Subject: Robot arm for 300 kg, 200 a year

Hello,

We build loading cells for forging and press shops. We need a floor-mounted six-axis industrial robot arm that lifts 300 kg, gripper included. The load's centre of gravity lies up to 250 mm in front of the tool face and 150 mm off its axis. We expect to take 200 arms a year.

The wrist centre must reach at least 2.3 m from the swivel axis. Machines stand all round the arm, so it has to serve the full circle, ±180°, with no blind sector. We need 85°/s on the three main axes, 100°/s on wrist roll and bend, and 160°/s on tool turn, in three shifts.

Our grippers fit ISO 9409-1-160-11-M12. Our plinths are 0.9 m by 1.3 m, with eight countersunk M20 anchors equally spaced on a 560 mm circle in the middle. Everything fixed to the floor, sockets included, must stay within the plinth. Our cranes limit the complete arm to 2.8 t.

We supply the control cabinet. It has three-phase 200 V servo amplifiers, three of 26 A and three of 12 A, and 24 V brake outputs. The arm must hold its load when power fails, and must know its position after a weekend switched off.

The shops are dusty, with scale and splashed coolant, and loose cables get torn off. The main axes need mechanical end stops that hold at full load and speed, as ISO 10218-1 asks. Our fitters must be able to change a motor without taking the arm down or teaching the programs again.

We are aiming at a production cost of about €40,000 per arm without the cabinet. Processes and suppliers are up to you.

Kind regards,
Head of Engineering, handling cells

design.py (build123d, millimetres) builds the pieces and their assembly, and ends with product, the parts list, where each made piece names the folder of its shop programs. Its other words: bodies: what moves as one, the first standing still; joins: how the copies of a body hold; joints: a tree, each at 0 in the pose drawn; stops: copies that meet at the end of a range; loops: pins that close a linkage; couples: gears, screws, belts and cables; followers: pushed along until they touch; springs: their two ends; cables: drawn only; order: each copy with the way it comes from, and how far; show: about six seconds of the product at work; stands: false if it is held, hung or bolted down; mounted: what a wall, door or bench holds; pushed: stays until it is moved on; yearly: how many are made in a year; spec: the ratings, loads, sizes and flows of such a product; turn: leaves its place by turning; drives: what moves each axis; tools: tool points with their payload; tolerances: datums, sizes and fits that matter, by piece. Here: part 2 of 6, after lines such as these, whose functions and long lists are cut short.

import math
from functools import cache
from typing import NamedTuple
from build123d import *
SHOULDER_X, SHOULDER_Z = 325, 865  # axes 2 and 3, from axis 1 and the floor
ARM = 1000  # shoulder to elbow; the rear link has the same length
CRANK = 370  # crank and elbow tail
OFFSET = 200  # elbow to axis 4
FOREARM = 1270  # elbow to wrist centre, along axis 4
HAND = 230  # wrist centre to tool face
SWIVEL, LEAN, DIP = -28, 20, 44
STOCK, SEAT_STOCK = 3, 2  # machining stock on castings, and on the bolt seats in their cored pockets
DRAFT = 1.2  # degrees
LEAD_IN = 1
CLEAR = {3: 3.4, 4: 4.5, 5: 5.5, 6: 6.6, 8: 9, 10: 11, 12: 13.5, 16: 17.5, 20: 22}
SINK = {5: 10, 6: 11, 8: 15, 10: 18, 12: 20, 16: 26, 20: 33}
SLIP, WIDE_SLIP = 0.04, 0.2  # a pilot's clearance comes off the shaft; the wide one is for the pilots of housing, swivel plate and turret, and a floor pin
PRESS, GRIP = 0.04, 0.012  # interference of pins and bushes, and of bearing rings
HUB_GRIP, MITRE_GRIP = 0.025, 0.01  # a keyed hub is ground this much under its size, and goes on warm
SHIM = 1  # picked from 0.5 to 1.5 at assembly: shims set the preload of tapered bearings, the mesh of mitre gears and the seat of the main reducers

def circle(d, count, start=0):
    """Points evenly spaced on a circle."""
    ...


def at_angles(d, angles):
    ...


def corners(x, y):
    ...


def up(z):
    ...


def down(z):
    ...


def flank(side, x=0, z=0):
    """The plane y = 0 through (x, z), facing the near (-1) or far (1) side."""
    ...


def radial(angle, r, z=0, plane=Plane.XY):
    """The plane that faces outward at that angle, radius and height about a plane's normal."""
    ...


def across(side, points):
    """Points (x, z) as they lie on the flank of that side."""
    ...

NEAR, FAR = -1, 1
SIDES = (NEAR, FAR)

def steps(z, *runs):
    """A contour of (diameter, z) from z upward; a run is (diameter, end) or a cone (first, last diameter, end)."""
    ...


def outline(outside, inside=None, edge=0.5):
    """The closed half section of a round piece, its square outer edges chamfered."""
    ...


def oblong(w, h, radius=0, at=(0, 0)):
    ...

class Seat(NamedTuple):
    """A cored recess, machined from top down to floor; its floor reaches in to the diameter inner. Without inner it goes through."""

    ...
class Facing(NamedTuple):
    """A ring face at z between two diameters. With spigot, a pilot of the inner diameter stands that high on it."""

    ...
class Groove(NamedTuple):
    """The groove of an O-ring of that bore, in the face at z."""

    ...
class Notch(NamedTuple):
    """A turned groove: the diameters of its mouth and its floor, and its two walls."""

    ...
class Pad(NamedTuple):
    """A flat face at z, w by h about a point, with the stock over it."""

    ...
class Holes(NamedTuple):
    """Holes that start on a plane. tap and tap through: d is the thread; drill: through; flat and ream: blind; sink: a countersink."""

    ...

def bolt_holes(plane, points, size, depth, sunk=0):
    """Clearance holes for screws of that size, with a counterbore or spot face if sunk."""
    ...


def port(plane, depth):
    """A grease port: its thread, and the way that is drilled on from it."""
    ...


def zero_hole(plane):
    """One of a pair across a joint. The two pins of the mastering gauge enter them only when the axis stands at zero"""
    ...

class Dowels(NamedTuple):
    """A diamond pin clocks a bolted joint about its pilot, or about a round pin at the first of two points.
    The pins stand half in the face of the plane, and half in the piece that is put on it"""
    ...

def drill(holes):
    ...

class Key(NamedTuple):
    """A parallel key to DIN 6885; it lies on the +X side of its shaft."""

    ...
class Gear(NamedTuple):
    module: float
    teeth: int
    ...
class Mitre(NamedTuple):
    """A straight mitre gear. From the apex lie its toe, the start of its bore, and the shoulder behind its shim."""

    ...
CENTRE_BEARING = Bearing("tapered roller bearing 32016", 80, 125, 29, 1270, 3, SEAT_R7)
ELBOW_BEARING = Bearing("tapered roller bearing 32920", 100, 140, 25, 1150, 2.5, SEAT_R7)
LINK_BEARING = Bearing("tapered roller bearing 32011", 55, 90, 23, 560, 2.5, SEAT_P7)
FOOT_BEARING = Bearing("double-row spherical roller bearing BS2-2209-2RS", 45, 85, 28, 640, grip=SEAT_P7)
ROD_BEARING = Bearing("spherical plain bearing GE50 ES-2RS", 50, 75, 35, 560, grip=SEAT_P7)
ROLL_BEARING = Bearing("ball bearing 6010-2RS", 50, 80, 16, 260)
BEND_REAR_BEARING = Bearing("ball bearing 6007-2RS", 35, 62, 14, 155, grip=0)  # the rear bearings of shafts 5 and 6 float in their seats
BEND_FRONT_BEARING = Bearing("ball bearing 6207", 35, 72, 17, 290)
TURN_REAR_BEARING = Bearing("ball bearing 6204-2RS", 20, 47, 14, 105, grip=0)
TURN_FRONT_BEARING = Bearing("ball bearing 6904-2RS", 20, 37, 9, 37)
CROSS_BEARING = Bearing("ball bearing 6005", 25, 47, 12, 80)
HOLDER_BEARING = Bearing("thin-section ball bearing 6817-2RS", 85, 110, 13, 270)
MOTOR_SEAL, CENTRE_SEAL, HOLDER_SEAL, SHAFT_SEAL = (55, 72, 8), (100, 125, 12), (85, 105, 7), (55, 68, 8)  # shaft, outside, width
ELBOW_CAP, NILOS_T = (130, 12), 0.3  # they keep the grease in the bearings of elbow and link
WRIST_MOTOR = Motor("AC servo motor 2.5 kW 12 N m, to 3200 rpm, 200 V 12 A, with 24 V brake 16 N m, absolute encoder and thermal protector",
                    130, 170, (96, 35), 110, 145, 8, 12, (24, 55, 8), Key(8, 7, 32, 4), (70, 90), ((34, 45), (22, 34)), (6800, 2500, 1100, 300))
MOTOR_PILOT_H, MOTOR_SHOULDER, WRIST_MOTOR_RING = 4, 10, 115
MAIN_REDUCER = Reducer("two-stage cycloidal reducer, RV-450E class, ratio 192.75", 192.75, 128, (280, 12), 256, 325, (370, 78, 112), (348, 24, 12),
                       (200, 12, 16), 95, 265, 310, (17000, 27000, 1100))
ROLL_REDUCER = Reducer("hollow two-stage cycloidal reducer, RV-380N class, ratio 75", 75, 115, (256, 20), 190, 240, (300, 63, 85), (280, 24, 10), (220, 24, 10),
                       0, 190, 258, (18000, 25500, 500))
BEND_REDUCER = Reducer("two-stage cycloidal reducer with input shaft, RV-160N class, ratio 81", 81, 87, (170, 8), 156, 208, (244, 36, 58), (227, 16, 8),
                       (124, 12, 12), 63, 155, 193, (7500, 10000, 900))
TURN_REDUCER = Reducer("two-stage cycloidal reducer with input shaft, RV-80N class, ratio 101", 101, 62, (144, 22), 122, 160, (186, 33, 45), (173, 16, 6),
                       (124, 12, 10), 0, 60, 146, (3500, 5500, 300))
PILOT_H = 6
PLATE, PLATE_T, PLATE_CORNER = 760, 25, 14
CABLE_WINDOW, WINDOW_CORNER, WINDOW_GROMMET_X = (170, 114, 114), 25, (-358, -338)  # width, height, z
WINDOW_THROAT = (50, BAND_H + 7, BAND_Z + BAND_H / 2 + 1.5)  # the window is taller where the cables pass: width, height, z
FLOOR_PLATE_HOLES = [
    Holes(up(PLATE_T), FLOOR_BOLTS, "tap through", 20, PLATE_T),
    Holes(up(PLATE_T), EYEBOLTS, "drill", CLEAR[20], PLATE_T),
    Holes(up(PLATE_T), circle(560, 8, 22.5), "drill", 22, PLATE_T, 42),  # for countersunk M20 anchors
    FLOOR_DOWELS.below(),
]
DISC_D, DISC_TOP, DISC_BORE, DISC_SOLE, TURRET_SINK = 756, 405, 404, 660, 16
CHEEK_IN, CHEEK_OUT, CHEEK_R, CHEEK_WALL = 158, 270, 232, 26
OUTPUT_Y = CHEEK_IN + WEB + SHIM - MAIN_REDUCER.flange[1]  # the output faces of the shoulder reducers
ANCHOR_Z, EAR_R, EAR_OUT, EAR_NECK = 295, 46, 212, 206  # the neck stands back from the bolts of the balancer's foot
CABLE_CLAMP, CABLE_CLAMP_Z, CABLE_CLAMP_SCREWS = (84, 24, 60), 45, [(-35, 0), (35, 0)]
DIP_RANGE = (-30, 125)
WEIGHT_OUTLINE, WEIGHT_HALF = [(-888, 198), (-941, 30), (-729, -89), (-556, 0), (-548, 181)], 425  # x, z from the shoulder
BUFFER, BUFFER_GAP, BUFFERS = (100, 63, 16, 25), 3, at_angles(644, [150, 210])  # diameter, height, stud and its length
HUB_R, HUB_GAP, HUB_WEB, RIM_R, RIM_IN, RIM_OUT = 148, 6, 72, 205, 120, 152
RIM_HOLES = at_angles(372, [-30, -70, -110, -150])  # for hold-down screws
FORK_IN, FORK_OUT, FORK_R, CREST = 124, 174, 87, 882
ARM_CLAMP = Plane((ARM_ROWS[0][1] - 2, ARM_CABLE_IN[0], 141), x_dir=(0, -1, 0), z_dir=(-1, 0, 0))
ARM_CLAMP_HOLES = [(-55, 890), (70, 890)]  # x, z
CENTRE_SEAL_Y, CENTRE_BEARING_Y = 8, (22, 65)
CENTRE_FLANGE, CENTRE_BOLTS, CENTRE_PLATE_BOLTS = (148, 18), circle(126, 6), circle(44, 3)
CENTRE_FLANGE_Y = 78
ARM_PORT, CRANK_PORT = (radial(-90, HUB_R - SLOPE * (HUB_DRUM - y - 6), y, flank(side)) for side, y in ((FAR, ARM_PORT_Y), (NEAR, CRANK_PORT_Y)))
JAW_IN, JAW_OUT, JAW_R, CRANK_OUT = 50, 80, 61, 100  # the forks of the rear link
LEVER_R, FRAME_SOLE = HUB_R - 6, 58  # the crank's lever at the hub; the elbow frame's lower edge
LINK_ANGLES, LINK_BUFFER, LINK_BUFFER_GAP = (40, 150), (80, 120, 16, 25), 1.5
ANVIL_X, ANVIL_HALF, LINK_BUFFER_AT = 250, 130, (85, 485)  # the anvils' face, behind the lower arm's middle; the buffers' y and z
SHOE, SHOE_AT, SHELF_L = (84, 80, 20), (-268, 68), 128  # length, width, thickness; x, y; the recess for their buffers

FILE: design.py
LINK_BUFFER_SEATS = [Plane((LINK_BUFFER[1] + LINK_BUFFER_GAP - ANVIL_X, side * LINK_BUFFER_AT[0], LINK_BUFFER_AT[1]), x_dir=(0, -1, 0), z_dir=(-1, 0, 0))
                     for side in SIDES]
SHELF = Plane(Pos(0, 0, ARM) * Rot(0, 90 - LINK_ANGLES[1], 0) * Pos(SHOE_AT[0], 0, -FRAME_SOLE - LINK_BUFFER_GAP - BUFFER[1]))
SHELF_SEATS = [Plane(SHELF.location * Pos(0, side * SHOE_AT[1])) for side in SIDES]


def hub_cuts(side):
    return [Facing(flank(side), MAIN_REDUCER.body + 4, OUTPUT_Y + PILOT_H, MAIN_REDUCER.output[0] - 12),
            Seat(flank(side), MAIN_REDUCER.output[0], OUTPUT_Y + PILOT_H, OUTPUT_Y, 110, True)]


def hub_holes(side, points):
    return [Holes(flank(side).offset(OUTPUT_Y), MAIN_REDUCER.output_points(), "tap", 16, 29),
            Holes(flank(side).offset(RIM_OUT), across(side, points), "tap through", 8, RIM_OUT - RIM_IN + 16),
            zero_hole(radial(90 + 90 * side, RIM_R, (RIM_IN + RIM_OUT) / 2, flank(side)))]


ELBOW_PIN_D, ELBOW_PIN_FLANGE, ELBOW_BOLTS, ELBOW_BEARING_Y = 110, (156, 14), circle(133, 8, 22.5), 81
# The shim under each pin's flange sets the bearings' preload; the thread in the pin's end takes a puller
ELBOW_SHIM, ELBOW_PIN_TOP = (ELBOW_PIN_D + 0.4, ELBOW_PIN_FLANGE[0]), FORK_OUT + SHIM + ELBOW_PIN_FLANGE[1]
V_RING_BODY, V_RING_GAP, V_RING_LAND = (14, 7.9), 10.5, 146  # V-110A: how much its body adds to the pin, and its width; its fitted width
FORK_FACES = [Facing(flank(-side, 0, ARM), V_RING_LAND + 4, -FORK_IN, 96) for side in SIDES]
ARM_CUTS = [
    *hub_cuts(FAR),
    Seat(flank(FAR), CENTRE_BEARING.seat(), OUTPUT_Y, CENTRE_BEARING_Y[1], 108, True),
    Facing(flank(NEAR), 176, -HUB_GAP, 110),
    Seat(flank(NEAR), CENTRE_BEARING.seat(), -HUB_GAP, -CENTRE_BEARING_Y[0] - CENTRE_BEARING.width, 108, True),
    *(cut for side in SIDES for cut in (Facing(flank(side, 0, ARM), 166, FORK_OUT, 96),
                                        Seat(flank(side, 0, ARM), ELBOW_PIN_D, FORK_OUT, FORK_IN - STOCK, fit=True))),
]
ARM_HOLES = [
    *hub_holes(FAR, RIM_HOLES),
    *(Holes(flank(side, 0, ARM).offset(FORK_OUT), ELBOW_BOLTS, "tap", 10, 24) for side in SIDES),
    *(Holes(flank(side).offset(FORK_OUT), across(side, ARM_CLAMP_HOLES), "tap through", 8, FORK_OUT - FORK_IN) for side in SIDES),
    *port(ARM_PORT, HUB_R - 57),
    *(Holes(seat, [(0, 0)], "tap", LINK_BUFFER[2], LINK_BUFFER[3] + 3) for seat in LINK_BUFFER_SEATS + SHELF_SEATS),
    Holes(ARM_CLAMP, CABLE_CLAMP_SCREWS, "tap", 6, 13),
]
CENTRE_END = CENTRE_BEARING_Y[1] + CENTRE_BEARING.width
CENTRE_SHAFT = outline(steps(-CENTRE_FLANGE_Y - CENTRE_FLANGE[1], (CENTRE_FLANGE[0], -CENTRE_FLANGE_Y), (CENTRE_SEAL[0] - SLIP / 2, CENTRE_BEARING_Y[0]),
                             (CENTRE_BEARING.bore, CENTRE_END - SHIM)), edge=LEAD_IN)
CENTRE_SHAFT_HOLES = [*bolt_holes(down(-CENTRE_FLANGE_Y - CENTRE_FLANGE[1]), CENTRE_BOLTS, 10, CENTRE_FLANGE[1]),
                      Holes(up(CENTRE_END - SHIM), CENTRE_PLATE_BOLTS, "tap", 10, 22)]
CENTRE_PLATE_T = 12
CENTRE_PLATE = outline(steps(0, (94, CENTRE_PLATE_T)))
CENTRE_PLATE_HOLES = bolt_holes(up(CENTRE_PLATE_T), CENTRE_PLATE_BOLTS, 10, CENTRE_PLATE_T)

LINK_PIN_D, LINK_PIN_FLANGE, LINK_BOLTS, LINK_BEARING_Y = 66, (102, 10), circle(84, 4, 45), 20
TAIL_X, TAIL_T, TAIL_HALF, TAIL_Z = -500, 32, 150, (-40, 62)
# The lever carries link and counterweight from one side, so it is solid, and deep round the link pin. Its back clears the lower arm, its belly motor 1
LEVER_BACK, LEVER_BELLY, LEVER_END = [(-330, 76), (-450, 76)], (-385, -110), TAIL_X + 14  # x, z
LEVER_ROUND, LEVER_BLEND = 30, 18  # of its outline; into the tail
TAIL_FACE = Plane((TAIL_X, 0, 0), x_dir=(0, -1, 0), z_dir=(-1, 0, 0))
CRANK_PARTING, TAIL_SWELL = JAW_OUT - 5, 1.6  # lever, jaw and tail are drafted both ways from here; the tail is so much stouter there
TAIL_BACK, TAIL_SINK, TAIL_STOCK = Plane.YZ.offset(TAIL_X + TAIL_T), 2, 5
WEIGHT_BOLTS = [(side * 122, z) for side in SIDES for z in (-16, 38)]
WEIGHT_DOWELS = Dowels(TAIL_FACE, [(side * 65, sum(TAIL_Z) / 2) for side in SIDES], 16, 40)
TAIL_SEATS = Holes(TAIL_BACK.offset(1), WEIGHT_BOLTS, "flat", SINK[20], TAIL_SINK + 1)
LINK_WAY = (32, 5)  # the notch for the rear link in tail and counterweight: its half width, and its room in degrees
HUB_NOTCH = ((105, 58), (170, 100), 30)  # in both drums, for the rear link at its greatest angle: reach and half width of floor and mouth; depth
CRANK_CLAMP_HOLES = [(-446, -22), (-446, 42)]  # x, z


def jaw_cuts(side):
    jaw = flank(side, -CRANK, 0)
    return [Facing(jaw, LINK_PIN_FLANGE[0] + 6, JAW_OUT, 50), Seat(jaw, LINK_PIN_D, JAW_OUT, JAW_IN - 1, fit=True)]


JAW_TAPS = Holes(flank(NEAR, -CRANK, 0).offset(JAW_OUT), LINK_BOLTS, "tap", 8, 19)
CRANK_CUTS = [
    *hub_cuts(NEAR),
    Seat(flank(NEAR), CENTRE_FLANGE[0] + 4, OUTPUT_Y, CENTRE_FLANGE_Y, 88),
    Seat(flank(NEAR), CENTRE_SEAL[0], CENTRE_FLANGE_Y, HUB_GAP - 1, fit=True),
    *jaw_cuts(NEAR), *jaw_cuts(FAR),
    Pad(TAIL_FACE, 2 * TAIL_HALF + 12, TAIL_Z[1] - TAIL_Z[0] + 12, 0, (0, sum(TAIL_Z) / 2), TAIL_STOCK),
]
CRANK_HOLES = [
    *hub_holes(NEAR, at_angles(372, [100, 35, -30, -100])),
    Holes(flank(NEAR).offset(CENTRE_FLANGE_Y), CENTRE_BOLTS, "tap", 10, 22),
    JAW_TAPS,
    *bolt_holes(TAIL_SEATS.plane, WEIGHT_BOLTS, 20, TAIL_T + 1), WEIGHT_DOWELS.below(), *port(CRANK_PORT, HUB_R - CENTRE_FLANGE[0] / 2),
    *(Holes(flank(side).offset(out), across(side, CRANK_CLAMP_HOLES), "tap through", 8, out - JAW_IN) for side, out in ((NEAR, CRANK_OUT), (FAR, JAW_OUT))),
]
WEIGHT_STOCK = 5
WEIGHT_STEM_X = TAIL_X + WEIGHT_STOCK


def on_anvil(x):
    """The point of the anvils' face at x."""
    angle = math.radians(LINK_ANGLES[0])
    return (x, -x * math.tan(angle) - ANVIL_X / math.cos(angle))


WEIGHT_STEMS = [([(WEIGHT_STEM_X, TAIL_Z[0]), (WEIGHT_STEM_X, TAIL_Z[1]), (-560, 110), (-640, -38)], 0, 85),  # outline, and from where to where it reaches in y
                ([(WEIGHT_STEM_X, -92), (WEIGHT_STEM_X, TAIL_Z[1]), (-560, 110), (-660, 0), (-640, -56)], 85, 245),
                ([(WEIGHT_STEM_X, 0), on_anvil(WEIGHT_STEM_X), on_anvil(-575), (-575, 0)], 0, ANVIL_HALF)]
WEIGHT_SOLE = Plane(Rot(0, -DIP_RANGE[0], 0) * Pos(0, 0, DISC_TOP + BUFFER[1] + BUFFER_GAP - SHOULDER_Z) * Rot(180, 0, 0))  # it lands on the buffers
WEIGHT_SOLE_HALF, WEIGHT_END_DROP = 280, 22  # its ends hang so much lower, and clear turret and connector box at the buffers' full stroke
WEIGHT_SLOT, WEIGHT_SLOT_FLOOR = (24, 660), Plane(Pos(-736, 0, 41) * Rot(0, 210, 0))  # cored from below to thin the section for the foundry
WEIGHT_FACE = Plane.YZ.offset(TAIL_X)
WEIGHT_TOP = Plane((*WEIGHT_OUTLINE[4][:1], 0, WEIGHT_OUTLINE[4][1]), x_dir=(0, 1, 0),
                   z_dir=(WEIGHT_OUTLINE[0][1] - WEIGHT_OUTLINE[4][1], 0, WEIGHT_OUTLINE[4][0] - WEIGHT_OUTLINE[0][0]))
WEIGHT_BOSS, WEIGHT_EYES = (64, 4), [(side * 320, 105) for side in SIDES]  # the bosses for lifting eyes
WEIGHT_CUTS = [Pad(WEIGHT_FACE, 2 * WEIGHT_STEMS[1][2] + 12, 200, 0, (0, 0), WEIGHT_STOCK + 1)]
WEIGHT_HOLES = [Holes(WEIGHT_FACE, WEIGHT_BOLTS, "tap", 20, 44), WEIGHT_DOWELS.above(),
                Holes(WEIGHT_TOP.offset(WEIGHT_BOSS[1]), WEIGHT_EYES, "tap", 20, 36)]

LINK_EYE, LINK_SHANK, LINK_WEB = 45, (54, 50), 24  # half width of the eyes; depth and width of the shank
LINK_CUTS = [cut for side in SIDES for z in (0, ARM) for cut in (
    Facing(flank(side, 0, z), 2 * JAW_R + 6, LINK_EYE, 76), Seat(flank(side, 0, z), LINK_BEARING.seat(), LINK_EYE, LINK_BEARING_Y, 76, True))]
LINK_HOLES = [Holes(flank(FAR).offset(LINK_WEB / 2), [(0, 140 + 240 * k) for k in range(4)], "drill", 8.5, LINK_WEB)]  # for hold-down screws
LINK_PORTS = [Holes(end, [(0, 0)], "tap through", 10, JAW_R - 40) for end in (down(-JAW_R), up(ARM + JAW_R))]  # between the bearings of each eye
LINK_PIN_TOP, NILOS_Y = JAW_OUT + LINK_PIN_FLANGE[1], LINK_BEARING_Y + LINK_BEARING.width
# Each pin is bolted to the near jaw and runs through both bearings. A sleeve, which floats in the far jaw, is screwed to its end across a shim.
# So the shim alone sets the preload, lies centred in the sleeve and is changed from outside, and no thrust spreads the fork
LINK_PIN_END, LINK_SLEEVE_SINK, LINK_SLEEVE_SCREWS = 69, 10, circle(28, 3)
LINK_PIN = outline(steps(-LINK_PIN_END, (LINK_BEARING.bore - SLIP / 2, LINK_BEARING_Y - 2), (LINK_BEARING.bore - SLIP / 2, LINK_BEARING.journal(), LINK_BEARING_Y),
                         (LINK_BEARING.journal(), NILOS_Y + NILOS_T), (LINK_PIN_D - SLIP, JAW_OUT), (LINK_PIN_FLANGE[0], LINK_PIN_TOP)), edge=LEAD_IN)
LINK_PIN_HOLES = [*bolt_holes(up(LINK_PIN_TOP), LINK_BOLTS, 8, LINK_PIN_FLANGE[1]),
                  Holes(down(-LINK_PIN_END), [(-x, -y) for x, y in LINK_SLEEVE_SCREWS], "tap", 10, 22)]
LINK_SLEEVE = outline(steps(NILOS_Y + NILOS_T, (LINK_PIN_D - SLIP, LINK_PIN_TOP)), steps(NILOS_Y + NILOS_T, (LINK_BEARING.bore, LINK_PIN_END + SHIM), (0, LINK_PIN_TOP)))
LINK_SLEEVE_HOLES = bolt_holes(up(LINK_PIN_TOP), LINK_SLEEVE_SCREWS, 10, LINK_PIN_TOP - LINK_PIN_END - SHIM, LINK_SLEEVE_SINK)

# ---------------------------------------------------------------- balancers: the lower pivot is the origin, the elbow lies along z
BALANCER_Y = 246
ROD_BEARING_Y = BALANCER_Y - ROD_BEARING.width / 2
WASHER_T = 8
PIVOT_WASHER = outline(steps(0, (56, WASHER_T)))
PIVOT_WASHER_HOLES = bolt_holes(up(WASHER_T), [(0, 0)], 12, WASHER_T)
ELBOW_PIN_END = ROD_BEARING_Y + ROD_BEARING.width - 0.5
ELBOW_PIN = outline(steps(ELBOW_BEARING_Y + 1, (ELBOW_BEARING.journal(), ELBOW_BEARING_Y + ELBOW_BEARING.width), (ELBOW_PIN_D - SLIP, FORK_OUT + SHIM),
                          (ELBOW_PIN_FLANGE[0], ELBOW_PIN_TOP), (57, ROD_BEARING_Y), (ROD_BEARING.bore, ELBOW_PIN_END)), edge=LEAD_IN)
ELBOW_PIN_HOLES = [*bolt_holes(up(ELBOW_PIN_TOP), ELBOW_BOLTS, 10, ELBOW_PIN_FLANGE[1]), Holes(up(ELBOW_PIN_END), [(0, 0)], "tap", 12, 22)]
SEAL_RING_Y = ELBOW_BEARING_Y + ELBOW_BEARING.width  # the ring closes the bearing's seat, and the V-ring's lip runs on it
FOOT_BEARING_Y = (BALANCER_Y - FOOT_BEARING.width, BALANCER_Y)
BALANCER_PIN_END = BALANCER_Y + FOOT_BEARING.width - 0.5
BALANCER_PIN = outline(steps(CHEEK_IN + 2, (FOOT_BEARING.bore + PRESS, EAR_OUT), (55, FOOT_BEARING_Y[0]), (FOOT_BEARING.bore, BALANCER_PIN_END)), edge=LEAD_IN)
BALANCER_PIN_HOLES = [Holes(up(BALANCER_PIN_END), [(0, 0)], "tap", 12, 22)]
# The tube runs on through the flange, which is piloted on its spigot and welded outside; the bore is honed after that, and then gets its head
BARREL_D, BARREL_WALL, BARREL_SPIGOT, BARREL_Z, BARREL_TOP = 140, 6, 134, 96, 608
BARREL_BORE = BARREL_D - 2 * BARREL_WALL
FOOT_Z, FOOT_FACE, FOOT_D, FOOT_POCKET_Z, FOOT_EYE = 60, 74, 164, 56, (52, FOOT_BEARING.width)  # eye: radius, half width
FOOT_BOLTS = circle(146, 8, 22.5)
FOOT_CUTS = [Facing(Plane.XY, FOOT_D + 8, FOOT_FACE, 30), Seat(flank(FAR), FOOT_BEARING.seat(), FOOT_EYE[1], -FOOT_EYE[1] - 1, fit=True)]
FOOT_HOLES = bolt_holes(down(FOOT_Z), FOOT_BOLTS, 8, FOOT_FACE - FOOT_Z, 1)
BARREL_FLANGE = outline(steps(FOOT_FACE, (FOOT_D, BARREL_Z - 6), (FOOT_D, FOOT_D - 8, BARREL_Z)), steps(FOOT_FACE, (BARREL_SPIGOT, BARREL_Z)))
BARREL_FLANGE_HOLES = [Holes(down(FOOT_FACE), FOOT_BOLTS, "tap", 8, 14)]
BARREL_START = FOOT_FACE + 0.5
BARREL = outline(steps(BARREL_START, (BARREL_SPIGOT - 0.2, BARREL_Z), (BARREL_D, BARREL_TOP)),
                 steps(BARREL_START, (BARREL_BORE + 1.5, BARREL_BORE, BARREL_START + 3), (BARREL_BORE, BARREL_TOP)), 0)
ROD_D, BUSH_D, SPRING_PILOT, HEAD_IN, HEAD_TOP = 30, 38, 72, 600, 620
BUSH_Z, BUSH_H, WIPER = HEAD_IN - 14, 25, (40, 5)
BARREL_HEAD = outline(steps(BUSH_Z, (SPRING_PILOT, HEAD_IN), (BARREL_BORE - 0.6, BARREL_TOP), (BARREL_D, HEAD_TOP)),
                      steps(BUSH_Z, (BUSH_D, BUSH_Z + BUSH_H), (ROD_D + 2, HEAD_TOP - WIPER[1]), (WIPER[0], HEAD_TOP)), LEAD_IN)
GUARD, GUARD_Y, GUARD_FOOT, GUARD_SCREWS = (90, 150), 41, (74, 20), [(-28, 28), (28, 28)]  # the foot's width, and how far it and the wings reach in
GUARD_WING_Z = HEAD_TOP + 10
BARREL_HEAD_HOLES = [GUARD_TAPS := Holes(up(HEAD_TOP), GUARD_SCREWS, "tap", 6, 11)]
REST = ARM - ANCHOR_Z  # the balancer's length with the lower arm upright


def balancer_length(lean):
    return math.hypot(ARM * math.sin(math.radians(lean)), ARM * math.cos(math.radians(lean)) - ANCHOR_Z)


# The counterweight's front edge and stems are scooped out for the barrels, as they lie at the lower end of axis 3 with the link buffers at full stroke
WEIGHT_SCOOP_D, WEIGHT_SCOOP_Z, BARREL_TILT = BARREL_D + 4, (320, 570), 92  # along the barrel; its tilt with the lower arm right forward
WEIGHT_SCOOP = Plane(Rot(0, -DIP_RANGE[1] - LINK_WAY[1], 0) * Pos(0, 0, ANCHOR_Z) * Rot(0, BARREL_TILT, 0))
WEIGHT_SCOOPS = [(0, side * BALANCER_Y) for side in SIDES]
STROKE = balancer_length(LEAN) - REST
PISTON_Z, PISTON_T, ROD_Z, ROD_END_NECK = 78, 16, 100, 68
PISTON = outline(steps(PISTON_Z, (BARREL_BORE - 1.5, PISTON_Z + PISTON_T), (SPRING_PILOT, ROD_Z + 10)),
                 steps(PISTON_Z, (CLEAR[16], ROD_Z), (ROD_D + 0.2, ROD_Z + 10)), LEAD_IN)
PISTON_NOTCH = Notch(BARREL_BORE - 1.5, BARREL_BORE - 3, PISTON_Z + 3, PISTON_Z + PISTON_T - 3)  # for the guide band
PISTON_VENTS = [Holes(down(PISTON_Z), circle(96, 6), "drill", 8, PISTON_T)]  # the barrel's air changes sides between the two springs
# The buffer keeps the inner spring straight, and half a degree past either end of axis 2 it meets the head. Both take 1.7 kJ and the 0.5 kJ of gravity
# in 34 mm, 65 kN each, and stop the arm at 82 degrees; there the barrels still clear the cheeks, and the springs are 16 from solid
ROD_BUFFER_Z, ROD_BUFFER = ROD_Z + 10, (68, 212)
ROD_HOLES = [Holes(down(ROD_Z), [(0, 0)], "tap", 16, 32), Holes(up(REST - ROD_END_NECK), [(0, 0)], "tap", 16, 32)]
ROD_END_R, ROD_END_T = 50, 25
ROD_END = [(s * x, z, radius) for s in SIDES for x, z, radius in [(20, -ROD_END_NECK, 0), (ROD_END_R, -15, 40), (ROD_END_R, ROD_END_R, ROD_END_R - 2)][::-s]]
ROD_END_CUTS = [Seat(flank(NEAR), ROD_BEARING.seat(), ROD_END_T / 2, -ROD_END_T / 2 - 1, fit=True)]
ROD_END_HOLES = [Holes(down(-ROD_END_NECK), [(0, 0)], "tap", 16, 20),
                 ROD_END_PORT := Holes(up(ROD_END_R), [(0, 0)], "tap through", 10, ROD_END_R - ROD_BEARING.outside / 2)]
# Two shot-peened springs of opposite hands, one in the other, give 17 N/mm, and both balancers 3460 N m at 75 degrees; that leaves axis 2 with 4300 at worst.
OUTER_SPRING, INNER_SPRING, SPRING_FREE = (12, 123, 14), (9, 93, 19), 590  # wire, outside, active coils
SPRING_Z = PISTON_Z + PISTON_T + STROKE
SPRING_FITTED = HEAD_IN - SPRING_Z

# ---------------------------------------------------------------- elbow frame and forearm: z runs along axis 4 from the elbow, x points down
ROLL_AXIS = Plane((0, 0, OFFSET), x_dir=(0, 0, -1), z_dir=(1, 0, 0))
# The wheels grow from rear to front, so that each pinion passes the wheels behind its own as its motor goes in
MODULE, FACE_WIDTH, TEETH = 2, 22, {4: (38, 82), 5: (37, 77), 6: (41, 67)}  # pinion, wheel
MOTOR_ANGLE = {4: 78, 5: -78, 6: 180}
MOTOR_AT = {axis: at_angles(MODULE * sum(TEETH[axis]), [angle])[0] for axis, angle in MOTOR_ANGLE.items()}
WHEEL_Z = {4: 13, 5: -17, 6: -47}
MOTOR_PAD_Z, GEARBOX_IN, GEARBOX_FRONT, GEARBOX_BORE = -75, -52, 100, 190
LOBE, LOBE_END, GEARBOX_TOP, CROWN = 142, 64, 188, 264
PIPE_FLANGE_D, PIPE_FLANGE_T, PIPE_BOLTS, PIPE_RING = 268, 24, circle(238, 16, 11.25), 203
PIPE_SINK, PIPE_THROAT, PIPE_DOWELS = 10, 60, Dowels(up(GEARBOX_FRONT), at_angles(238, [90]), 10, 24)
LUG_R, LEG_OUT, LUG_OUT = 85, 102, FORK_IN - V_RING_GAP
# Each lug is bored right through, so that an anvil between the legs backs the bearing's inner ring while the pin is pressed in.
# The cap then goes in from between the legs, with a flat driver that stops on the leg's face
ELBOW_CAP_Y = JAW_IN
HEEL, HEEL_BLEND = (-180, 60, 73, 88), 22  # each leg runs out along the tail's back, over the lug's bore: end, underside, top at end and at leg
SEAL_RING = outline(steps(SEAL_RING_Y, (ELBOW_BEARING.seat() + 2 * PRESS, LUG_OUT)), steps(SEAL_RING_Y, (132, SEAL_RING_Y + 2.5), (ELBOW_PIN_D + 3, LUG_OUT)))
LUG_PORTS = [Holes(radial(-90 - 45 * side, LUG_R, ELBOW_BEARING_Y - 6, flank(side)), [(0, 0)], "tap through", 10, LUG_R - ELBOW_CAP[0] / 2) for side in SIDES]
SPLITTER, SPLITTER_AT, SPLITTER_SCREWS, FRAME_WINDOW = (112, 64, 40), (-226, 0), corners(66, 20), (100, 50)  # at x, z
SPLITTER_NOSE, PLUG_PITCH = (-23, 30, 36, JAW_OUT + 44), 29  # x, length, height, reach
FRAME_CLAMP_HOLES = [*((SPLITTER_AT[0] + x, SPLITTER_AT[1] + z) for x, z in SPLITTER_SCREWS),
                     *((x, z) for x in (-130, -100) for z in (-36, 50))]  # for the user's cable brackets
HARNESS_CLAMP, HARNESS_CLAMP_X = (24, 40, 88), -115
HARNESS_CLAMP_FACE, HARNESS_CLAMP_SCREWS = flank(FAR, HARNESS_CLAMP_X, 0), [(0, -10), (0, 10)]
HARNESS_CLAMP_TAPS = Holes(up(JAW_IN), HARNESS_CLAMP_SCREWS, "tap", 6, 12)
FRAME_EARTH_AT = (-186, -42)  # x, z on the far side
FRAME_REAR = Plane(ROLL_AXIS.location * down(0).location)
FRAME_TOP = Plane((0, 0, OFFSET + GEARBOX_TOP))
FRAME_EYE, EYE_RIB = Plane(Pos(-56, -156, OFFSET + 72) * Rot(DRAFT, 0, 0)), (31, 50, 90, 171)  # its rib: width, height, from and to in y
FRAME_WIDEST = SHOE_AT[1]  # plates, legs and lugs are drafted both ways from here


def motor_pad(axis):
    return Plane(ROLL_AXIS.location * Pos(*MOTOR_AT[axis], 0) * down(0).location)


FRAME_CUTS = [
    Facing(ROLL_AXIS, PIPE_FLANGE_D + 8, GEARBOX_FRONT, GEARBOX_BORE - 16),
    Seat(ROLL_AXIS, GEARBOX_BORE, GEARBOX_FRONT, GEARBOX_FRONT - 14, GEARBOX_BORE - 16, True),
    Groove(ROLL_AXIS, PIPE_RING, GEARBOX_FRONT),
    Seat(ROLL_AXIS, TURN_REAR_BEARING.seat(), GEARBOX_IN, GEARBOX_IN - TURN_REAR_BEARING.width - 1, 0, True),
    *(cut for axis in MOTOR_AT for cut in (Pad(motor_pad(axis), LOBE - 4, LOBE - 4, -MOTOR_PAD_Z),
                                           Seat(motor_pad(axis), WRIST_MOTOR.pilot, -MOTOR_PAD_Z, -MOTOR_PAD_Z - 8, 92, True))),
    *(cut for side in SIDES for cut in (Facing(flank(side), 2 * LUG_R + 4, LUG_OUT, 120),
                                        Seat(flank(side), ELBOW_BEARING.seat(), LUG_OUT, ELBOW_BEARING_Y, 120, True),
                                         Seat(flank(side), ELBOW_CAP[0], ELBOW_BEARING_Y, ELBOW_CAP_Y - 1), *jaw_cuts(side))),
]
FRAME_DOWELS = PIPE_DOWELS._replace(plane=ROLL_AXIS.offset(GEARBOX_FRONT))
FRAME_HOLES = [
    Holes(ROLL_AXIS.offset(GEARBOX_FRONT), PIPE_BOLTS, "tap", 12, 24),
    Holes(ROLL_AXIS.offset(GEARBOX_FRONT + STOCK), [PIPE_BOLTS[0], PIPE_BOLTS[-1]], "drill", 8.5, 75),  # for hold-down screws
    FRAME_PORTS := Holes(FRAME_REAR.offset(-MOTOR_PAD_Z + STOCK), [(66, 0), (-92, -80)], "tap through", 10, 28),
    *LUG_PORTS, FRAME_DOWELS.below(),
    *(Holes(motor_pad(axis).offset(-MOTOR_PAD_Z), WRIST_MOTOR.bolts(), "tap", 8, 15) for axis in MOTOR_AT),
    JAW_TAPS,
    *(Holes(flank(side).offset(JAW_OUT), across(side, FRAME_CLAMP_HOLES), "tap through", 8, JAW_OUT - JAW_IN) for side in SIDES),
    *bolt_holes(HARNESS_CLAMP_FACE.offset(JAW_OUT), HARNESS_CLAMP_SCREWS, 6, JAW_OUT - JAW_IN),
    Holes(FRAME_TOP, [(x - 20, y) for x, y in corners(28, 50)], "tap", 10, 15),  # mounting face for equipment
    Holes(FRAME_EYE, [(0, 0)], "tap", 10, 18),
    FRAME_EARTH_TAP := Holes(flank(FAR).offset(JAW_OUT), across(FAR, [FRAME_EARTH_AT]), "tap", 6, 12),
]
ROLL_OUTPUT_Z = 967
PIPE_D, PIPE_WALL, PIPE_END = 194, 10, ROLL_OUTPUT_Z - 177
# Flange and bell are bevelled, and welded through the whole wall onto their spigots. The seams are ground flush, and are drawn open
# The weldment is stress-relieved, and then stands in an upright fixture that is screwed to flange and bell. The flange is milled first; its face and spigot
# are the datum for the bell.
BEVEL, BACKING = PIPE_WALL - 1, 8
SPIGOT_BORE = 130
PIPE_FLANGE_TOP, PIPE_BORE = GEARBOX_FRONT + PIPE_FLANGE_T, PIPE_D - 2 * PIPE_WALL
PIPE_Z = PIPE_FLANGE_TOP + 20
ROLL_BEARING_Z = (57, PIPE_END + 30)
SHAFT_SEAL_Z = (ROLL_BEARING_Z[0] + ROLL_BEARING.width + 13, ROLL_BEARING_Z[1] - 13)  # the floors of their seats
PIPE_FLANGE_BLANK = outline(steps(ROLL_BEARING_Z[0], (100, GEARBOX_FRONT - 10), (GEARBOX_BORE + 2 * STOCK, GEARBOX_FRONT - STOCK), (PIPE_FLANGE_D, PIPE_FLANGE_TOP),
                                  (PIPE_D, PIPE_Z - BEVEL), (PIPE_D, PIPE_D - 2 * BEVEL, PIPE_Z), (PIPE_BORE - 0.7, PIPE_Z + BACKING)),
                            steps(ROLL_BEARING_Z[0], (PIPE_THROAT, GEARBOX_FRONT + 6), (SPIGOT_BORE, PIPE_Z + BACKING)), 0.5)
PIPE_FLANGE_CUTS = [
    Facing(down(0), PIPE_FLANGE_D + 4, -GEARBOX_FRONT, GEARBOX_BORE - SLIP, 10),
    Seat(down(0), ROLL_BEARING.seat(), -ROLL_BEARING_Z[0], -ROLL_BEARING_Z[0] - ROLL_BEARING.width, PIPE_THROAT - 4, True),
    Seat(down(0), SHAFT_SEAL[1], -ROLL_BEARING_Z[0] - ROLL_BEARING.width, -SHAFT_SEAL_Z[0], PIPE_THROAT - 4, True),
]
PIPE_FLANGE_HOLES = [*bolt_holes(up(PIPE_FLANGE_TOP), PIPE_BOLTS, 12, PIPE_FLANGE_T, PIPE_SINK), PIPE_DOWELS.above()]
BELL_D, BELL_FACE, BELL_FLOOR = 298, ROLL_OUTPUT_Z - ROLL_REDUCER.flange[2], ROLL_OUTPUT_Z - ROLL_REDUCER.length - 4
BELL_START = PIPE_END - BACKING
BELL_BLANK = outline(steps(BELL_START, (PIPE_BORE - 0.7, PIPE_END), (PIPE_D - 2 * BEVEL, PIPE_D, PIPE_END + BEVEL),
                           (PIPE_D, PIPE_END + BEVEL + 3), (PIPE_D, BELL_D, BELL_FACE - 34), (BELL_D, BELL_FACE + STOCK)),
                     steps(BELL_START, (SPIGOT_BORE, PIPE_END + 8), (PIPE_THROAT, ROLL_BEARING_Z[1] + STOCK), (ROLL_BEARING.outside - 2 * STOCK, BELL_FLOOR + STOCK),
                           (ROLL_REDUCER.body - 2 * STOCK, BELL_FACE + STOCK)), 0.5)
# Behind the filler and the drain a channel leads down past the reducer's spigot into the grease room
BELL_CHANNEL_D, BELL_CHANNEL_DEPTH = 26, 5

BELL_CHANNEL_R = (ROLL_REDUCER.body - BELL_CHANNEL_D) / 2 + BELL_CHANNEL_DEPTH
BELL_CUTS = [
    Facing(Plane.XY, BELL_D + 4, BELL_FACE, ROLL_REDUCER.body - 12),
    Seat(Plane.XY, ROLL_REDUCER.body, BELL_FACE, BELL_FLOOR, 68, True),
    Seat(Plane.XY, ROLL_BEARING.seat(), BELL_FLOOR, ROLL_BEARING_Z[1], PIPE_THROAT - 4, True),
    Seat(Plane.XY, SHAFT_SEAL[1], ROLL_BEARING_Z[1], SHAFT_SEAL_Z[1], PIPE_THROAT - 4, True),
    *(Seat(Plane((side * BELL_CHANNEL_R, 0, 0)), BELL_CHANNEL_D, BELL_FACE, BELL_FLOOR) for side in SIDES),
]
ROLL_ZERO, PAD_D, PAD_SINK = -90, 30, 2
BELL_PADS = [radial(angle, BELL_D / 2, BELL_FACE - 17) for angle in (ROLL_ZERO, 180)]  # spot faces: for the zero hole of axis 4, and the filler
BELL_PORTS = [Holes(plane, [(0, 0)], "tap through", 10, (BELL_D - ROLL_REDUCER.body) / 2)
              for plane in (radial(0, BELL_D / 2, BELL_FLOOR + 7), BELL_PADS[1].offset(-PAD_SINK))]
BELL_SPOTS = [Holes(pad, [(0, 0)], "flat", PAD_D, PAD_SINK) for pad in BELL_PADS]
BELL_CLAMPS, BELL_CLAMP_SINK = Holes(up(BELL_FACE), circle(ROLL_REDUCER.case_bolts[0], 4, 45), "drill", CLEAR[6], 46), 12  # for the fixture's screws
BELL_HOLES = [Holes(up(BELL_FACE), ROLL_REDUCER.case_points(), "tap", 10, 21), *BELL_PORTS, zero_hole(BELL_PADS[0].offset(-PAD_SINK))]
BOSS_D, BOSS_H, BOSS_SPIGOT = 44, 27, 20
BOSS_FACES = [radial(angle, PIPE_D / 2, z) for angle, z in ((180, 460), (180, 637), (0, 490))]
PIPE_HOLES = [Holes(face, [(0, 0)], "drill", BOSS_SPIGOT, PIPE_WALL + 1) for face in BOSS_FACES]
PIPE_BOSS = outline(steps(1 - PIPE_WALL, (BOSS_SPIGOT - 0.3, 0), (BOSS_D, BOSS_H - 5), (BOSS_D, BOSS_D - 10, BOSS_H)))
PIPE_BOSS_HOLES = [Holes(up(BOSS_H), [(0, 0)], "tap", 12, 18)]

# The three concentric shafts, their gears and keys
# Each shaft is a tube or bar as drawn, straightened to 0.2, with a journal and a shoulder at either end. Shaft 6 turns 1710 rpm at most.
# Two greased needle cages carry it in shaft 5, whose tube is bought honed to H8, in spans of 430; both shafts together would whirl at 3450.
CAGE, CAGE_Z, CAGE_PLAY = (20, 24, 13), (365, 790), 0.4  # shaft, outside, width
NEEDLES = (16, 9.8, 1.2)  # their number and length; the cage's wall
BIG_KEY, SMALL_KEY = Key(10, 6, 22), Key(6, 4, 16, 2.5)
SHAFT_D, SHAFT_STOCK = {4: 50, 5: 35, 6: 20}, {4: (56, 8), 5: (38, 7), 6: (22, 0)}  # journal; outside and wall
# At the peak of axis 6 its first mitre pair carries 33 N m on a face of 10: 460 MPa at the root and 1380 on the flank.
BIG_MITRE, SMALL_MITRE = Mitre(3, 26, 31, 49, 78, 54, SHAFT_D[5], BIG_KEY), Mitre(2, 24, 17, 17, 38, 34, SHAFT_D[6], SMALL_KEY)
SMALL_KEY_AT = 28  # from the apex
SET_SCREW, SET_SCREW_AT = (6, 8), 62  # in the large mitre gears' hubs
END_WASHER, END_GAP, END_TAP = (6.4, 25, 1.5), 0.5, 18  # a washer and an M6 screw hold each small gear; its shaft ends so far under the washer
SLEEVE_END = FOREARM - BIG_MITRE.shoulder
SHAFT_Z = {4: (29, PIPE_END + 80), 5: (WHEEL_Z[5], FOREARM - BIG_MITRE.recess - 2),
           6: (GEARBOX_IN - TURN_REAR_BEARING.width + 1, FOREARM - SMALL_MITRE.toe - END_GAP)}
SHOULDERS = {4: (ROLL_BEARING_Z[0] + ROLL_BEARING.width, ROLL_BEARING_Z[1]), 5: (WHEEL_Z[4] + BEND_REAR_BEARING.width, SLEEVE_END - BEND_FRONT_BEARING.width),
             6: (WHEEL_Z[6] + FACE_WIDTH, FOREARM - BIG_MITRE.recess)}
SHAFT_KEY = {4: BIG_KEY, 5: BIG_KEY, 6: SMALL_KEY}
KEY_Z = {4: (44, PIPE_END + 63), 5: (-2, FOREARM - 65), 6: (-38, FOREARM - SMALL_KEY_AT)}
MITRE_NOTCH = Notch(TURN_FRONT_BEARING.seat(), 38, BIG_MITRE.recess - TURN_FRONT_BEARING.width - 1.6, BIG_MITRE.recess - TURN_FRONT_BEARING.width)  # snap ring SB 37
TURN_SHAFT_TAP = Holes(up(SHAFT_Z[6][1]), [(0, 0)], "tap", 6, END_TAP)


def shaft_section(axis):
    """The seals of shaft 4 run on ground lands, and the cages of shaft 6 in ground grooves."""
    (d, wall), journal, (start, end), (rear, front) = SHAFT_STOCK[axis], SHAFT_D[axis] + GRIP, SHAFT_Z[axis], SHOULDERS[axis]
    land, (first, last) = SHAFT_SEAL[0], SHAFT_SEAL_Z
    body = [(land, first + 4), (land, d, first + 8), (d, last - 8), (d, land, last - 4), (land, front)] if axis == 4 else [(d, front)]
    if axis == 6:
        body = [*(run for z in CAGE_Z for run in ((d, z), (CAGE[0] - SLIP, z + CAGE[2] + CAGE_PLAY))), *body]
    return outline(steps(start, (journal, rear), *body, (journal, end)), wall and steps(start, (d - 2 * wall, end)), 0.4)


WHEELS = {axis: Gear(MODULE, TEETH[axis][1], z, z + FACE_WIDTH) for axis, z in WHEEL_Z.items()}
WHEEL_SHIM_Z = {4: ROLL_BEARING_Z[0] - SHIM, 5: WHEEL_Z[4] - SHIM, 6: GEARBOX_IN}  # a shim parts each wheel's hub from its bearing
WHEEL_BLANKS = {
    4: outline(steps(WHEEL_Z[4], (WHEELS[4].tip(), WHEELS[4].end), (72, WHEEL_SHIM_Z[4])),
               steps(WHEEL_Z[4], (BEND_REAR_BEARING.seat(), SHOULDERS[5][0] + 1), (SHAFT_D[4] - HUB_GRIP, WHEEL_SHIM_Z[4]))),
    5: outline(steps(WHEEL_Z[5], (WHEELS[5].tip(), WHEELS[5].end), (54, WHEEL_SHIM_Z[5])), steps(WHEEL_Z[5], (SHAFT_D[5] - HUB_GRIP, WHEEL_SHIM_Z[5]))),
    6: outline(steps(GEARBOX_IN + SHIM, (36, WHEEL_Z[6]), (WHEELS[6].tip(), WHEELS[6].end)), steps(GEARBOX_IN + SHIM, (SHAFT_D[6] - HUB_GRIP, WHEELS[6].end))),
}
PINIONS = {axis: Gear(MODULE, TEETH[axis][0], z - MOTOR_PAD_Z - 2, z - MOTOR_PAD_Z + FACE_WIDTH + 2) for axis, z in WHEEL_Z.items()}  # z from the motor's flange
PINION_BORE_END, PINION_WEB, PINION_KEY_END = WRIST_MOTOR.shaft[1] + 1, WRIST_MOTOR.shaft[1] + 9, MOTOR_SHOULDER + WRIST_MOTOR.key.length + 4


def pinion_blank(gear):
    end = max(gear.end, PINION_WEB)
    return outline(steps(MOTOR_SHOULDER, (44, gear.start), (gear.tip(), gear.end), *[(44, end)] * (end > gear.end)),
                   steps(MOTOR_SHOULDER, (WRIST_MOTOR.shaft[0], PINION_BORE_END), (0, end)))


def pinion_holes(gear):
    end = max(gear.end, PINION_WEB)
    return bolt_holes(up(end), [(0, 0)], 8, end - PINION_BORE_END, end - PINION_WEB)


SLEEVE_D, SLEEVE_BORE, SLEEVE_FLANGE, SLEEVE_BOLTS = 84, 62, (120, 12), circle(102, 6)
SLEEVE_Z, SLEEVE_MOUTH = ROLL_OUTPUT_Z - 4, SLEEVE_END + 7
SLEEVE = outline(steps(SLEEVE_Z, (SLEEVE_FLANGE[0] - SLIP, SLEEVE_Z + SLEEVE_FLANGE[1]), (SLEEVE_D, SLEEVE_MOUTH)),
                 steps(SLEEVE_Z, (SLEEVE_BORE, SHOULDERS[5][1]), (BEND_FRONT_BEARING.seat(), SLEEVE_MOUTH)))
SLEEVE_NOTCH = Notch(BEND_FRONT_BEARING.seat(), 75, SLEEVE_END, SLEEVE_END + 2.65)  # DIN 472
SLEEVE_HOLES = bolt_holes(up(SLEEVE_Z + SLEEVE_FLANGE[1]), SLEEVE_BOLTS, 6, SLEEVE_FLANGE[1])
SLEEVE_TAPS = Holes(down(4), SLEEVE_BOLTS, "tap", 6, 15)

# ---------------------------------------------------------------- wrist: its centre is the origin, y is axis 5, z points to the tool
WRIST_Z = ROLL_OUTPUT_Z - FOREARM
WRIST_FLANGE_D, WRIST_FLANGE_T, WRIST_SINK, WRIST_NECK, WRIST_BORE = 272, 34, 9, 112, 88
BARREL_END, BEND_OUTPUT_Y, WRIST_DISC_D = 66, 84, 216
WRIST_DISC_Y = BEND_OUTPUT_Y + 3 + STOCK  # as cast
CROSS_IN, CROSS_OUT = SMALL_MITRE.shoulder, 90
CROSS_PILOT, CROSS_BOLTS = 56, circle(70, 6)  # of the upper bearing housing, which also carries the holder
LOWER_PILOT, LOWER_FLANGE, LOWER_BOLTS = 54, (75, 10), circle(64, 6)  # the lower one is smaller, to leave a wall under the turn reducer's seat
WRIST_DOWELS = Dowels(up(WRIST_Z), at_angles(ROLL_REDUCER.output_bolts[0], [45]), 10, 24)
WRIST_SEATS = Holes(up(WRIST_Z + WRIST_FLANGE_T - WRIST_SINK + SEAT_STOCK), ROLL_REDUCER.output_points(), "flat", SINK[10], SEAT_STOCK)
WRIST_CUTS = [
    Facing(down(0), WRIST_FLANGE_D + 8, 5 - WRIST_Z, ROLL_REDUCER.output[0] - 12),
    Seat(down(0), ROLL_REDUCER.output[0], 5 - WRIST_Z, -WRIST_Z, 124, True),
    Facing(flank(FAR), WRIST_DISC_D + 6, BEND_OUTPUT_Y + 3, BEND_REDUCER.output[0] - 12),
    Seat(flank(FAR), BEND_REDUCER.output[0], BEND_OUTPUT_Y + 3, BEND_OUTPUT_Y, 84, True),
    Facing(flank(NEAR), 124, BARREL_END, 44),
    Seat(flank(NEAR), CROSS_PILOT, BARREL_END, 40, fit=True),
]
WRIST_HOLES = [
    *bolt_holes(WRIST_SEATS.plane, WRIST_SEATS.points, 10, WRIST_SEATS.plane.origin.Z - WRIST_Z), WRIST_DOWELS.above(),
    zero_hole(radial(ROLL_ZERO, WRIST_FLANGE_D / 2, WRIST_Z + 12)), zero_hole(radial(0, WRIST_DISC_D / 2, BEND_OUTPUT_Y - 5, flank(FAR))),
    Holes(flank(FAR).offset(BEND_OUTPUT_Y), BEND_REDUCER.output_points(), "tap", 12, 20),
    Holes(flank(NEAR).offset(BARREL_END), CROSS_BOLTS, "tap", 6, 12),
]
SPUR_MODULE, SPUR_Y = 2.5, (94, 114)
WRIST_WHEEL, WRIST_PINION = Gear(SPUR_MODULE, 55, *SPUR_Y), Gear(SPUR_MODULE, 31, *SPUR_Y)
CROSS_Z = SPUR_MODULE * (WRIST_WHEEL.teeth + WRIST_PINION.teeth) / 2
NEAR_IN, NEAR_OUT, NEAR_R, GEAR_ROOM_R = 69, 120, (97, 60), (83, 45)
FAR_IN, FAR_OUT, FAR_R = 90, 176, 143
TURN_OUTPUT_Z, HOLDER_END, HOLDER_D, HOLDER_FLANGE_D = HAND - 20, 186, 210, 238
BEND_SEAT_Y, TURN_SEAT_Z = BEND_OUTPUT_Y + BEND_REDUCER.flange[1], TURN_OUTPUT_Z - TURN_REDUCER.flange[2]
BRIDGE = ((62, 84), (113, 149), (30, BEND_SEAT_Y - 2))  # between the far ring and the tool end: half widths, z, y
TURN_FLOOR_Z = TURN_OUTPUT_Z - TURN_REDUCER.case_end() - 0.1
COVER_T, COVER_EDGE = 12, 7.5
COVER_SCREWS = at_angles(2 * (NEAR_R[0] - COVER_EDGE), [15, -35, -90, -145, 165]) + [(x, y + CROSS_Z)
                                                                                     for x, y in at_angles(2 * (NEAR_R[1] - COVER_EDGE), [15, 90, 165])]
HOLDER_RIM_HOLES = at_angles(2 * FAR_R - 18, [15, -45, -135, 165])  # x, z
HOLDER_PORT = radial(225, HOLDER_FLANGE_D / 2, 140)  # its grease goes through the turn reducer, and leaves in the middle of the tool flange
# The holder's bearing is kept between a shoulder in the holder, with play, and a lip on the bearing housing
HOLDER_SHOULDER, HOLDER_LIP, HOLDER_LIP_Y = CROSS_OUT - HOLDER_BEARING.width - 0.5, 90, CROSS_OUT + 1.5
HOLDER_CUTS = [
    Seat(flank(FAR), BEND_REDUCER.flange[0] + 6, FAR_OUT, BEND_SEAT_Y, BEND_REDUCER.body - 12),
    Seat(flank(FAR), BEND_REDUCER.body, BEND_SEAT_Y, FAR_IN - 1, fit=True),
    Pad(flank(NEAR), 2 * NEAR_R[0] + 12, sum(NEAR_R) + CROSS_Z + 12, NEAR_OUT, (0, (CROSS_Z + NEAR_R[1] - NEAR_R[0]) / 2)),
    Seat(flank(NEAR), HOLDER_BEARING.seat(), CROSS_OUT, HOLDER_SHOULDER, HOLDER_SEAL[1] - 8, True),
    Seat(flank(NEAR), HOLDER_SEAL[1], HOLDER_SHOULDER, NEAR_IN - 1),
    Seat(flank(NEAR, 0, CROSS_Z), LOWER_FLANGE[0] + 1, CROSS_OUT, BARREL_END, 44),
    Seat(flank(NEAR, 0, CROSS_Z), LOWER_PILOT, BARREL_END, CROSS_IN - 1, fit=True),
    Facing(Plane.XY, HOLDER_D + 6, HOLDER_END, TURN_REDUCER.flange[0] - 10),
    Seat(Plane.XY, TURN_REDUCER.flange[0] + 4, HOLDER_END, TURN_SEAT_Z, TURN_REDUCER.body - 12),
    Seat(Plane.XY, TURN_REDUCER.body, TURN_SEAT_Z, TURN_FLOOR_Z, TURN_REDUCER.carrier - 4, True),
    Seat(Plane.XY, TURN_REDUCER.carrier + 4, TURN_FLOOR_Z, TURN_OUTPUT_Z - TURN_REDUCER.length - 1, 50),
]
HOLDER_HOLES = [
    Holes(flank(FAR).offset(BEND_SEAT_Y), BEND_REDUCER.case_points(), "tap", 8, 15),
    Holes(flank(NEAR, 0, CROSS_Z).offset(BARREL_END), LOWER_BOLTS, "tap", 5, 12),
    *port(HOLDER_PORT, HOLDER_FLANGE_D / 2 - 27),
    zero_hole(radial(0, FAR_R, 150, flank(FAR))), zero_hole(radial(180, HOLDER_D / 2, 160)),
    Holes(flank(NEAR).offset(NEAR_OUT), COVER_SCREWS, "tap", 6, 13),
    Holes(up(TURN_SEAT_Z), TURN_REDUCER.case_points(), "tap", 6, 15),
    Holes(flank(FAR).offset(FAR_OUT), across(FAR, HOLDER_RIM_HOLES), "drill", 6, FAR_OUT - FAR_IN - 12),
]
CAP_Z, CAP_TOP, CAP_HEADS, CAP_RECESS = BEND_REDUCER.flange[2], 111, 88, (184, 96)  # in the reducer's coordinates
CAP_POCKET = (84, 100)  # it leads the grease from the port to the holes of the reducer's end plate
CAP = outline(steps(CAP_Z, (BEND_REDUCER.flange[0] + 4, 96), (BEND_REDUCER.flange[0] + 4, 200, CAP_TOP)),
              steps(CAP_Z, (BEND_REDUCER.body, BEND_REDUCER.case_end() + 0.2), CAP_RECESS, CAP_POCKET, (0, CAP_TOP)), LEAD_IN)
CAP_HOLES = [*bolt_holes(up(CAP_TOP), BEND_REDUCER.case_points(), 8, CAP_TOP - CAP_Z, CAP_TOP - CAP_HEADS),
             CAP_PORT := Holes(up(CAP_TOP), [(0, 0)], "tap through", 10, CAP_TOP - CAP_POCKET[1])]
COVER_SINK = 5
COVER_HOLES = [*bolt_holes(up(COVER_T), COVER_SCREWS, 6, COVER_T, COVER_SINK),
               COVER_PORT := Holes(up(COVER_T), [(0, CROSS_Z + 30)], "tap through", 10, COVER_T)]
CROSS_SEATS = steps(CROSS_IN, (CROSS_BEARING.seat(), CROSS_IN + CROSS_BEARING.width), (41, CROSS_OUT - CROSS_BEARING.width - 0.2), (CROSS_BEARING.seat(), CROSS_OUT))
CROSS_HOUSING = outline(steps(CROSS_IN, (CROSS_PILOT - SLIP, BARREL_END), (HOLDER_BEARING.bore - 2, HOLDER_BEARING.journal(), NEAR_IN),
                              (HOLDER_BEARING.journal(), CROSS_OUT), (HOLDER_LIP, HOLDER_LIP_Y)), [*CROSS_SEATS[:-1], (CROSS_BEARING.seat(), HOLDER_LIP_Y)])
CROSS_SINK = 8
CROSS_HOUSING_HOLES = bolt_holes(up(HOLDER_LIP_Y), CROSS_BOLTS, 6, HOLDER_LIP_Y - BARREL_END, HOLDER_LIP_Y - CROSS_OUT + CROSS_SINK)
LOWER_HOUSING = outline(steps(CROSS_IN, (LOWER_PILOT - SLIP, BARREL_END), (LOWER_FLANGE[0], BARREL_END + LOWER_FLANGE[1]), (LOWER_PILOT, CROSS_OUT)), CROSS_SEATS)
LOWER_HOUSING_HOLES = bolt_holes(up(BARREL_END + LOWER_FLANGE[1]), LOWER_BOLTS, 5, LOWER_FLANGE[1])
SPUR_WASHER_Y = SPUR_Y[1] - 4
CROSS_ENDS = (SMALL_MITRE.toe + END_GAP, SPUR_WASHER_Y - END_GAP)
CROSS_SHAFT = outline(steps(CROSS_ENDS[0], (SHAFT_D[6] + GRIP, CROSS_IN + 0.2), (CROSS_BEARING.journal(), CROSS_IN + CROSS_BEARING.width),
                            (30, CROSS_OUT - CROSS_BEARING.width), (CROSS_BEARING.journal(), CROSS_OUT - 0.2), (SHAFT_D[6] + GRIP, CROSS_ENDS[1])))
CROSS_SHAFT_HOLES = [Holes(end, [(0, 0)], "tap", 6, END_TAP) for end in (down(CROSS_ENDS[0]), up(CROSS_ENDS[1]))]
CROSS_KEY_Z = (SMALL_KEY_AT, 100)


def spur_blank(gear):
    return outline(steps(CROSS_OUT, (36, gear.start), (gear.tip(), gear.end)), steps(CROSS_OUT, (SHAFT_D[6] - HUB_GRIP, SPUR_WASHER_Y), (END_WASHER[1] + 2, gear.end)))


# ISO 9409-1-160-11-M12
TOOL_D, TOOL_PILOT, TOOL_CIRCLE, TOOL_SINK = 200, 100, 160, 11
TOOL_FLANGE = outline(steps(HOLDER_END + 1.5, (TOOL_D, HAND)),
                      steps(HOLDER_END + 1.5, (176, TURN_OUTPUT_Z - 8), (TURN_REDUCER.output[0], TURN_OUTPUT_Z), (0, HAND - 8), (TOOL_PILOT, HAND)), LEAD_IN)
TOOL_DOWELS = Dowels(up(TURN_OUTPUT_Z), at_angles(TURN_REDUCER.output_bolts[0], [0]), 8, 20)
TOOL_HOLES = [
    *bolt_holes(up(HAND), TURN_REDUCER.output_points(), 10, HAND - TURN_OUTPUT_Z, TOOL_SINK),
    Holes(up(HAND), circle(TOOL_CIRCLE, 12)[1:], "tap", 12, 16),
    Holes(up(HAND), circle(TOOL_CIRCLE, 12)[:1], "ream", 12, 13),
    TOOL_DOWELS.above(), zero_hole(radial(180, TOOL_D / 2, TURN_OUTPUT_Z + 5)),
    TOOL_PORT := Holes(up(HAND - 8), [(0, 0)], "tap through", 10, HAND - 8 - TURN_OUTPUT_Z),
]


# ================================================================ base and axis 1
def plate_outline():
    with BuildSketch() as sketch:
        Rectangle(PLATE, PLATE)
        chamfer(sketch.vertices(), PLATE_CORNER)
    return sketch.sketch


def make_floor_plate():
    with BuildPart() as plate:
        extrude(plate_outline(), PLATE_T)
        drill(FLOOR_PLATE_HOLES)
    return plate.part


def cable_window(more=0):
    with BuildSketch() as window:
        for (w, h, z), radius in ((CABLE_WINDOW, WINDOW_CORNER), (WINDOW_THROAT, 5)):
            add(oblong(w + 2 * more, h + 2 * more, radius + more, (0, z)))
    return window.sketch
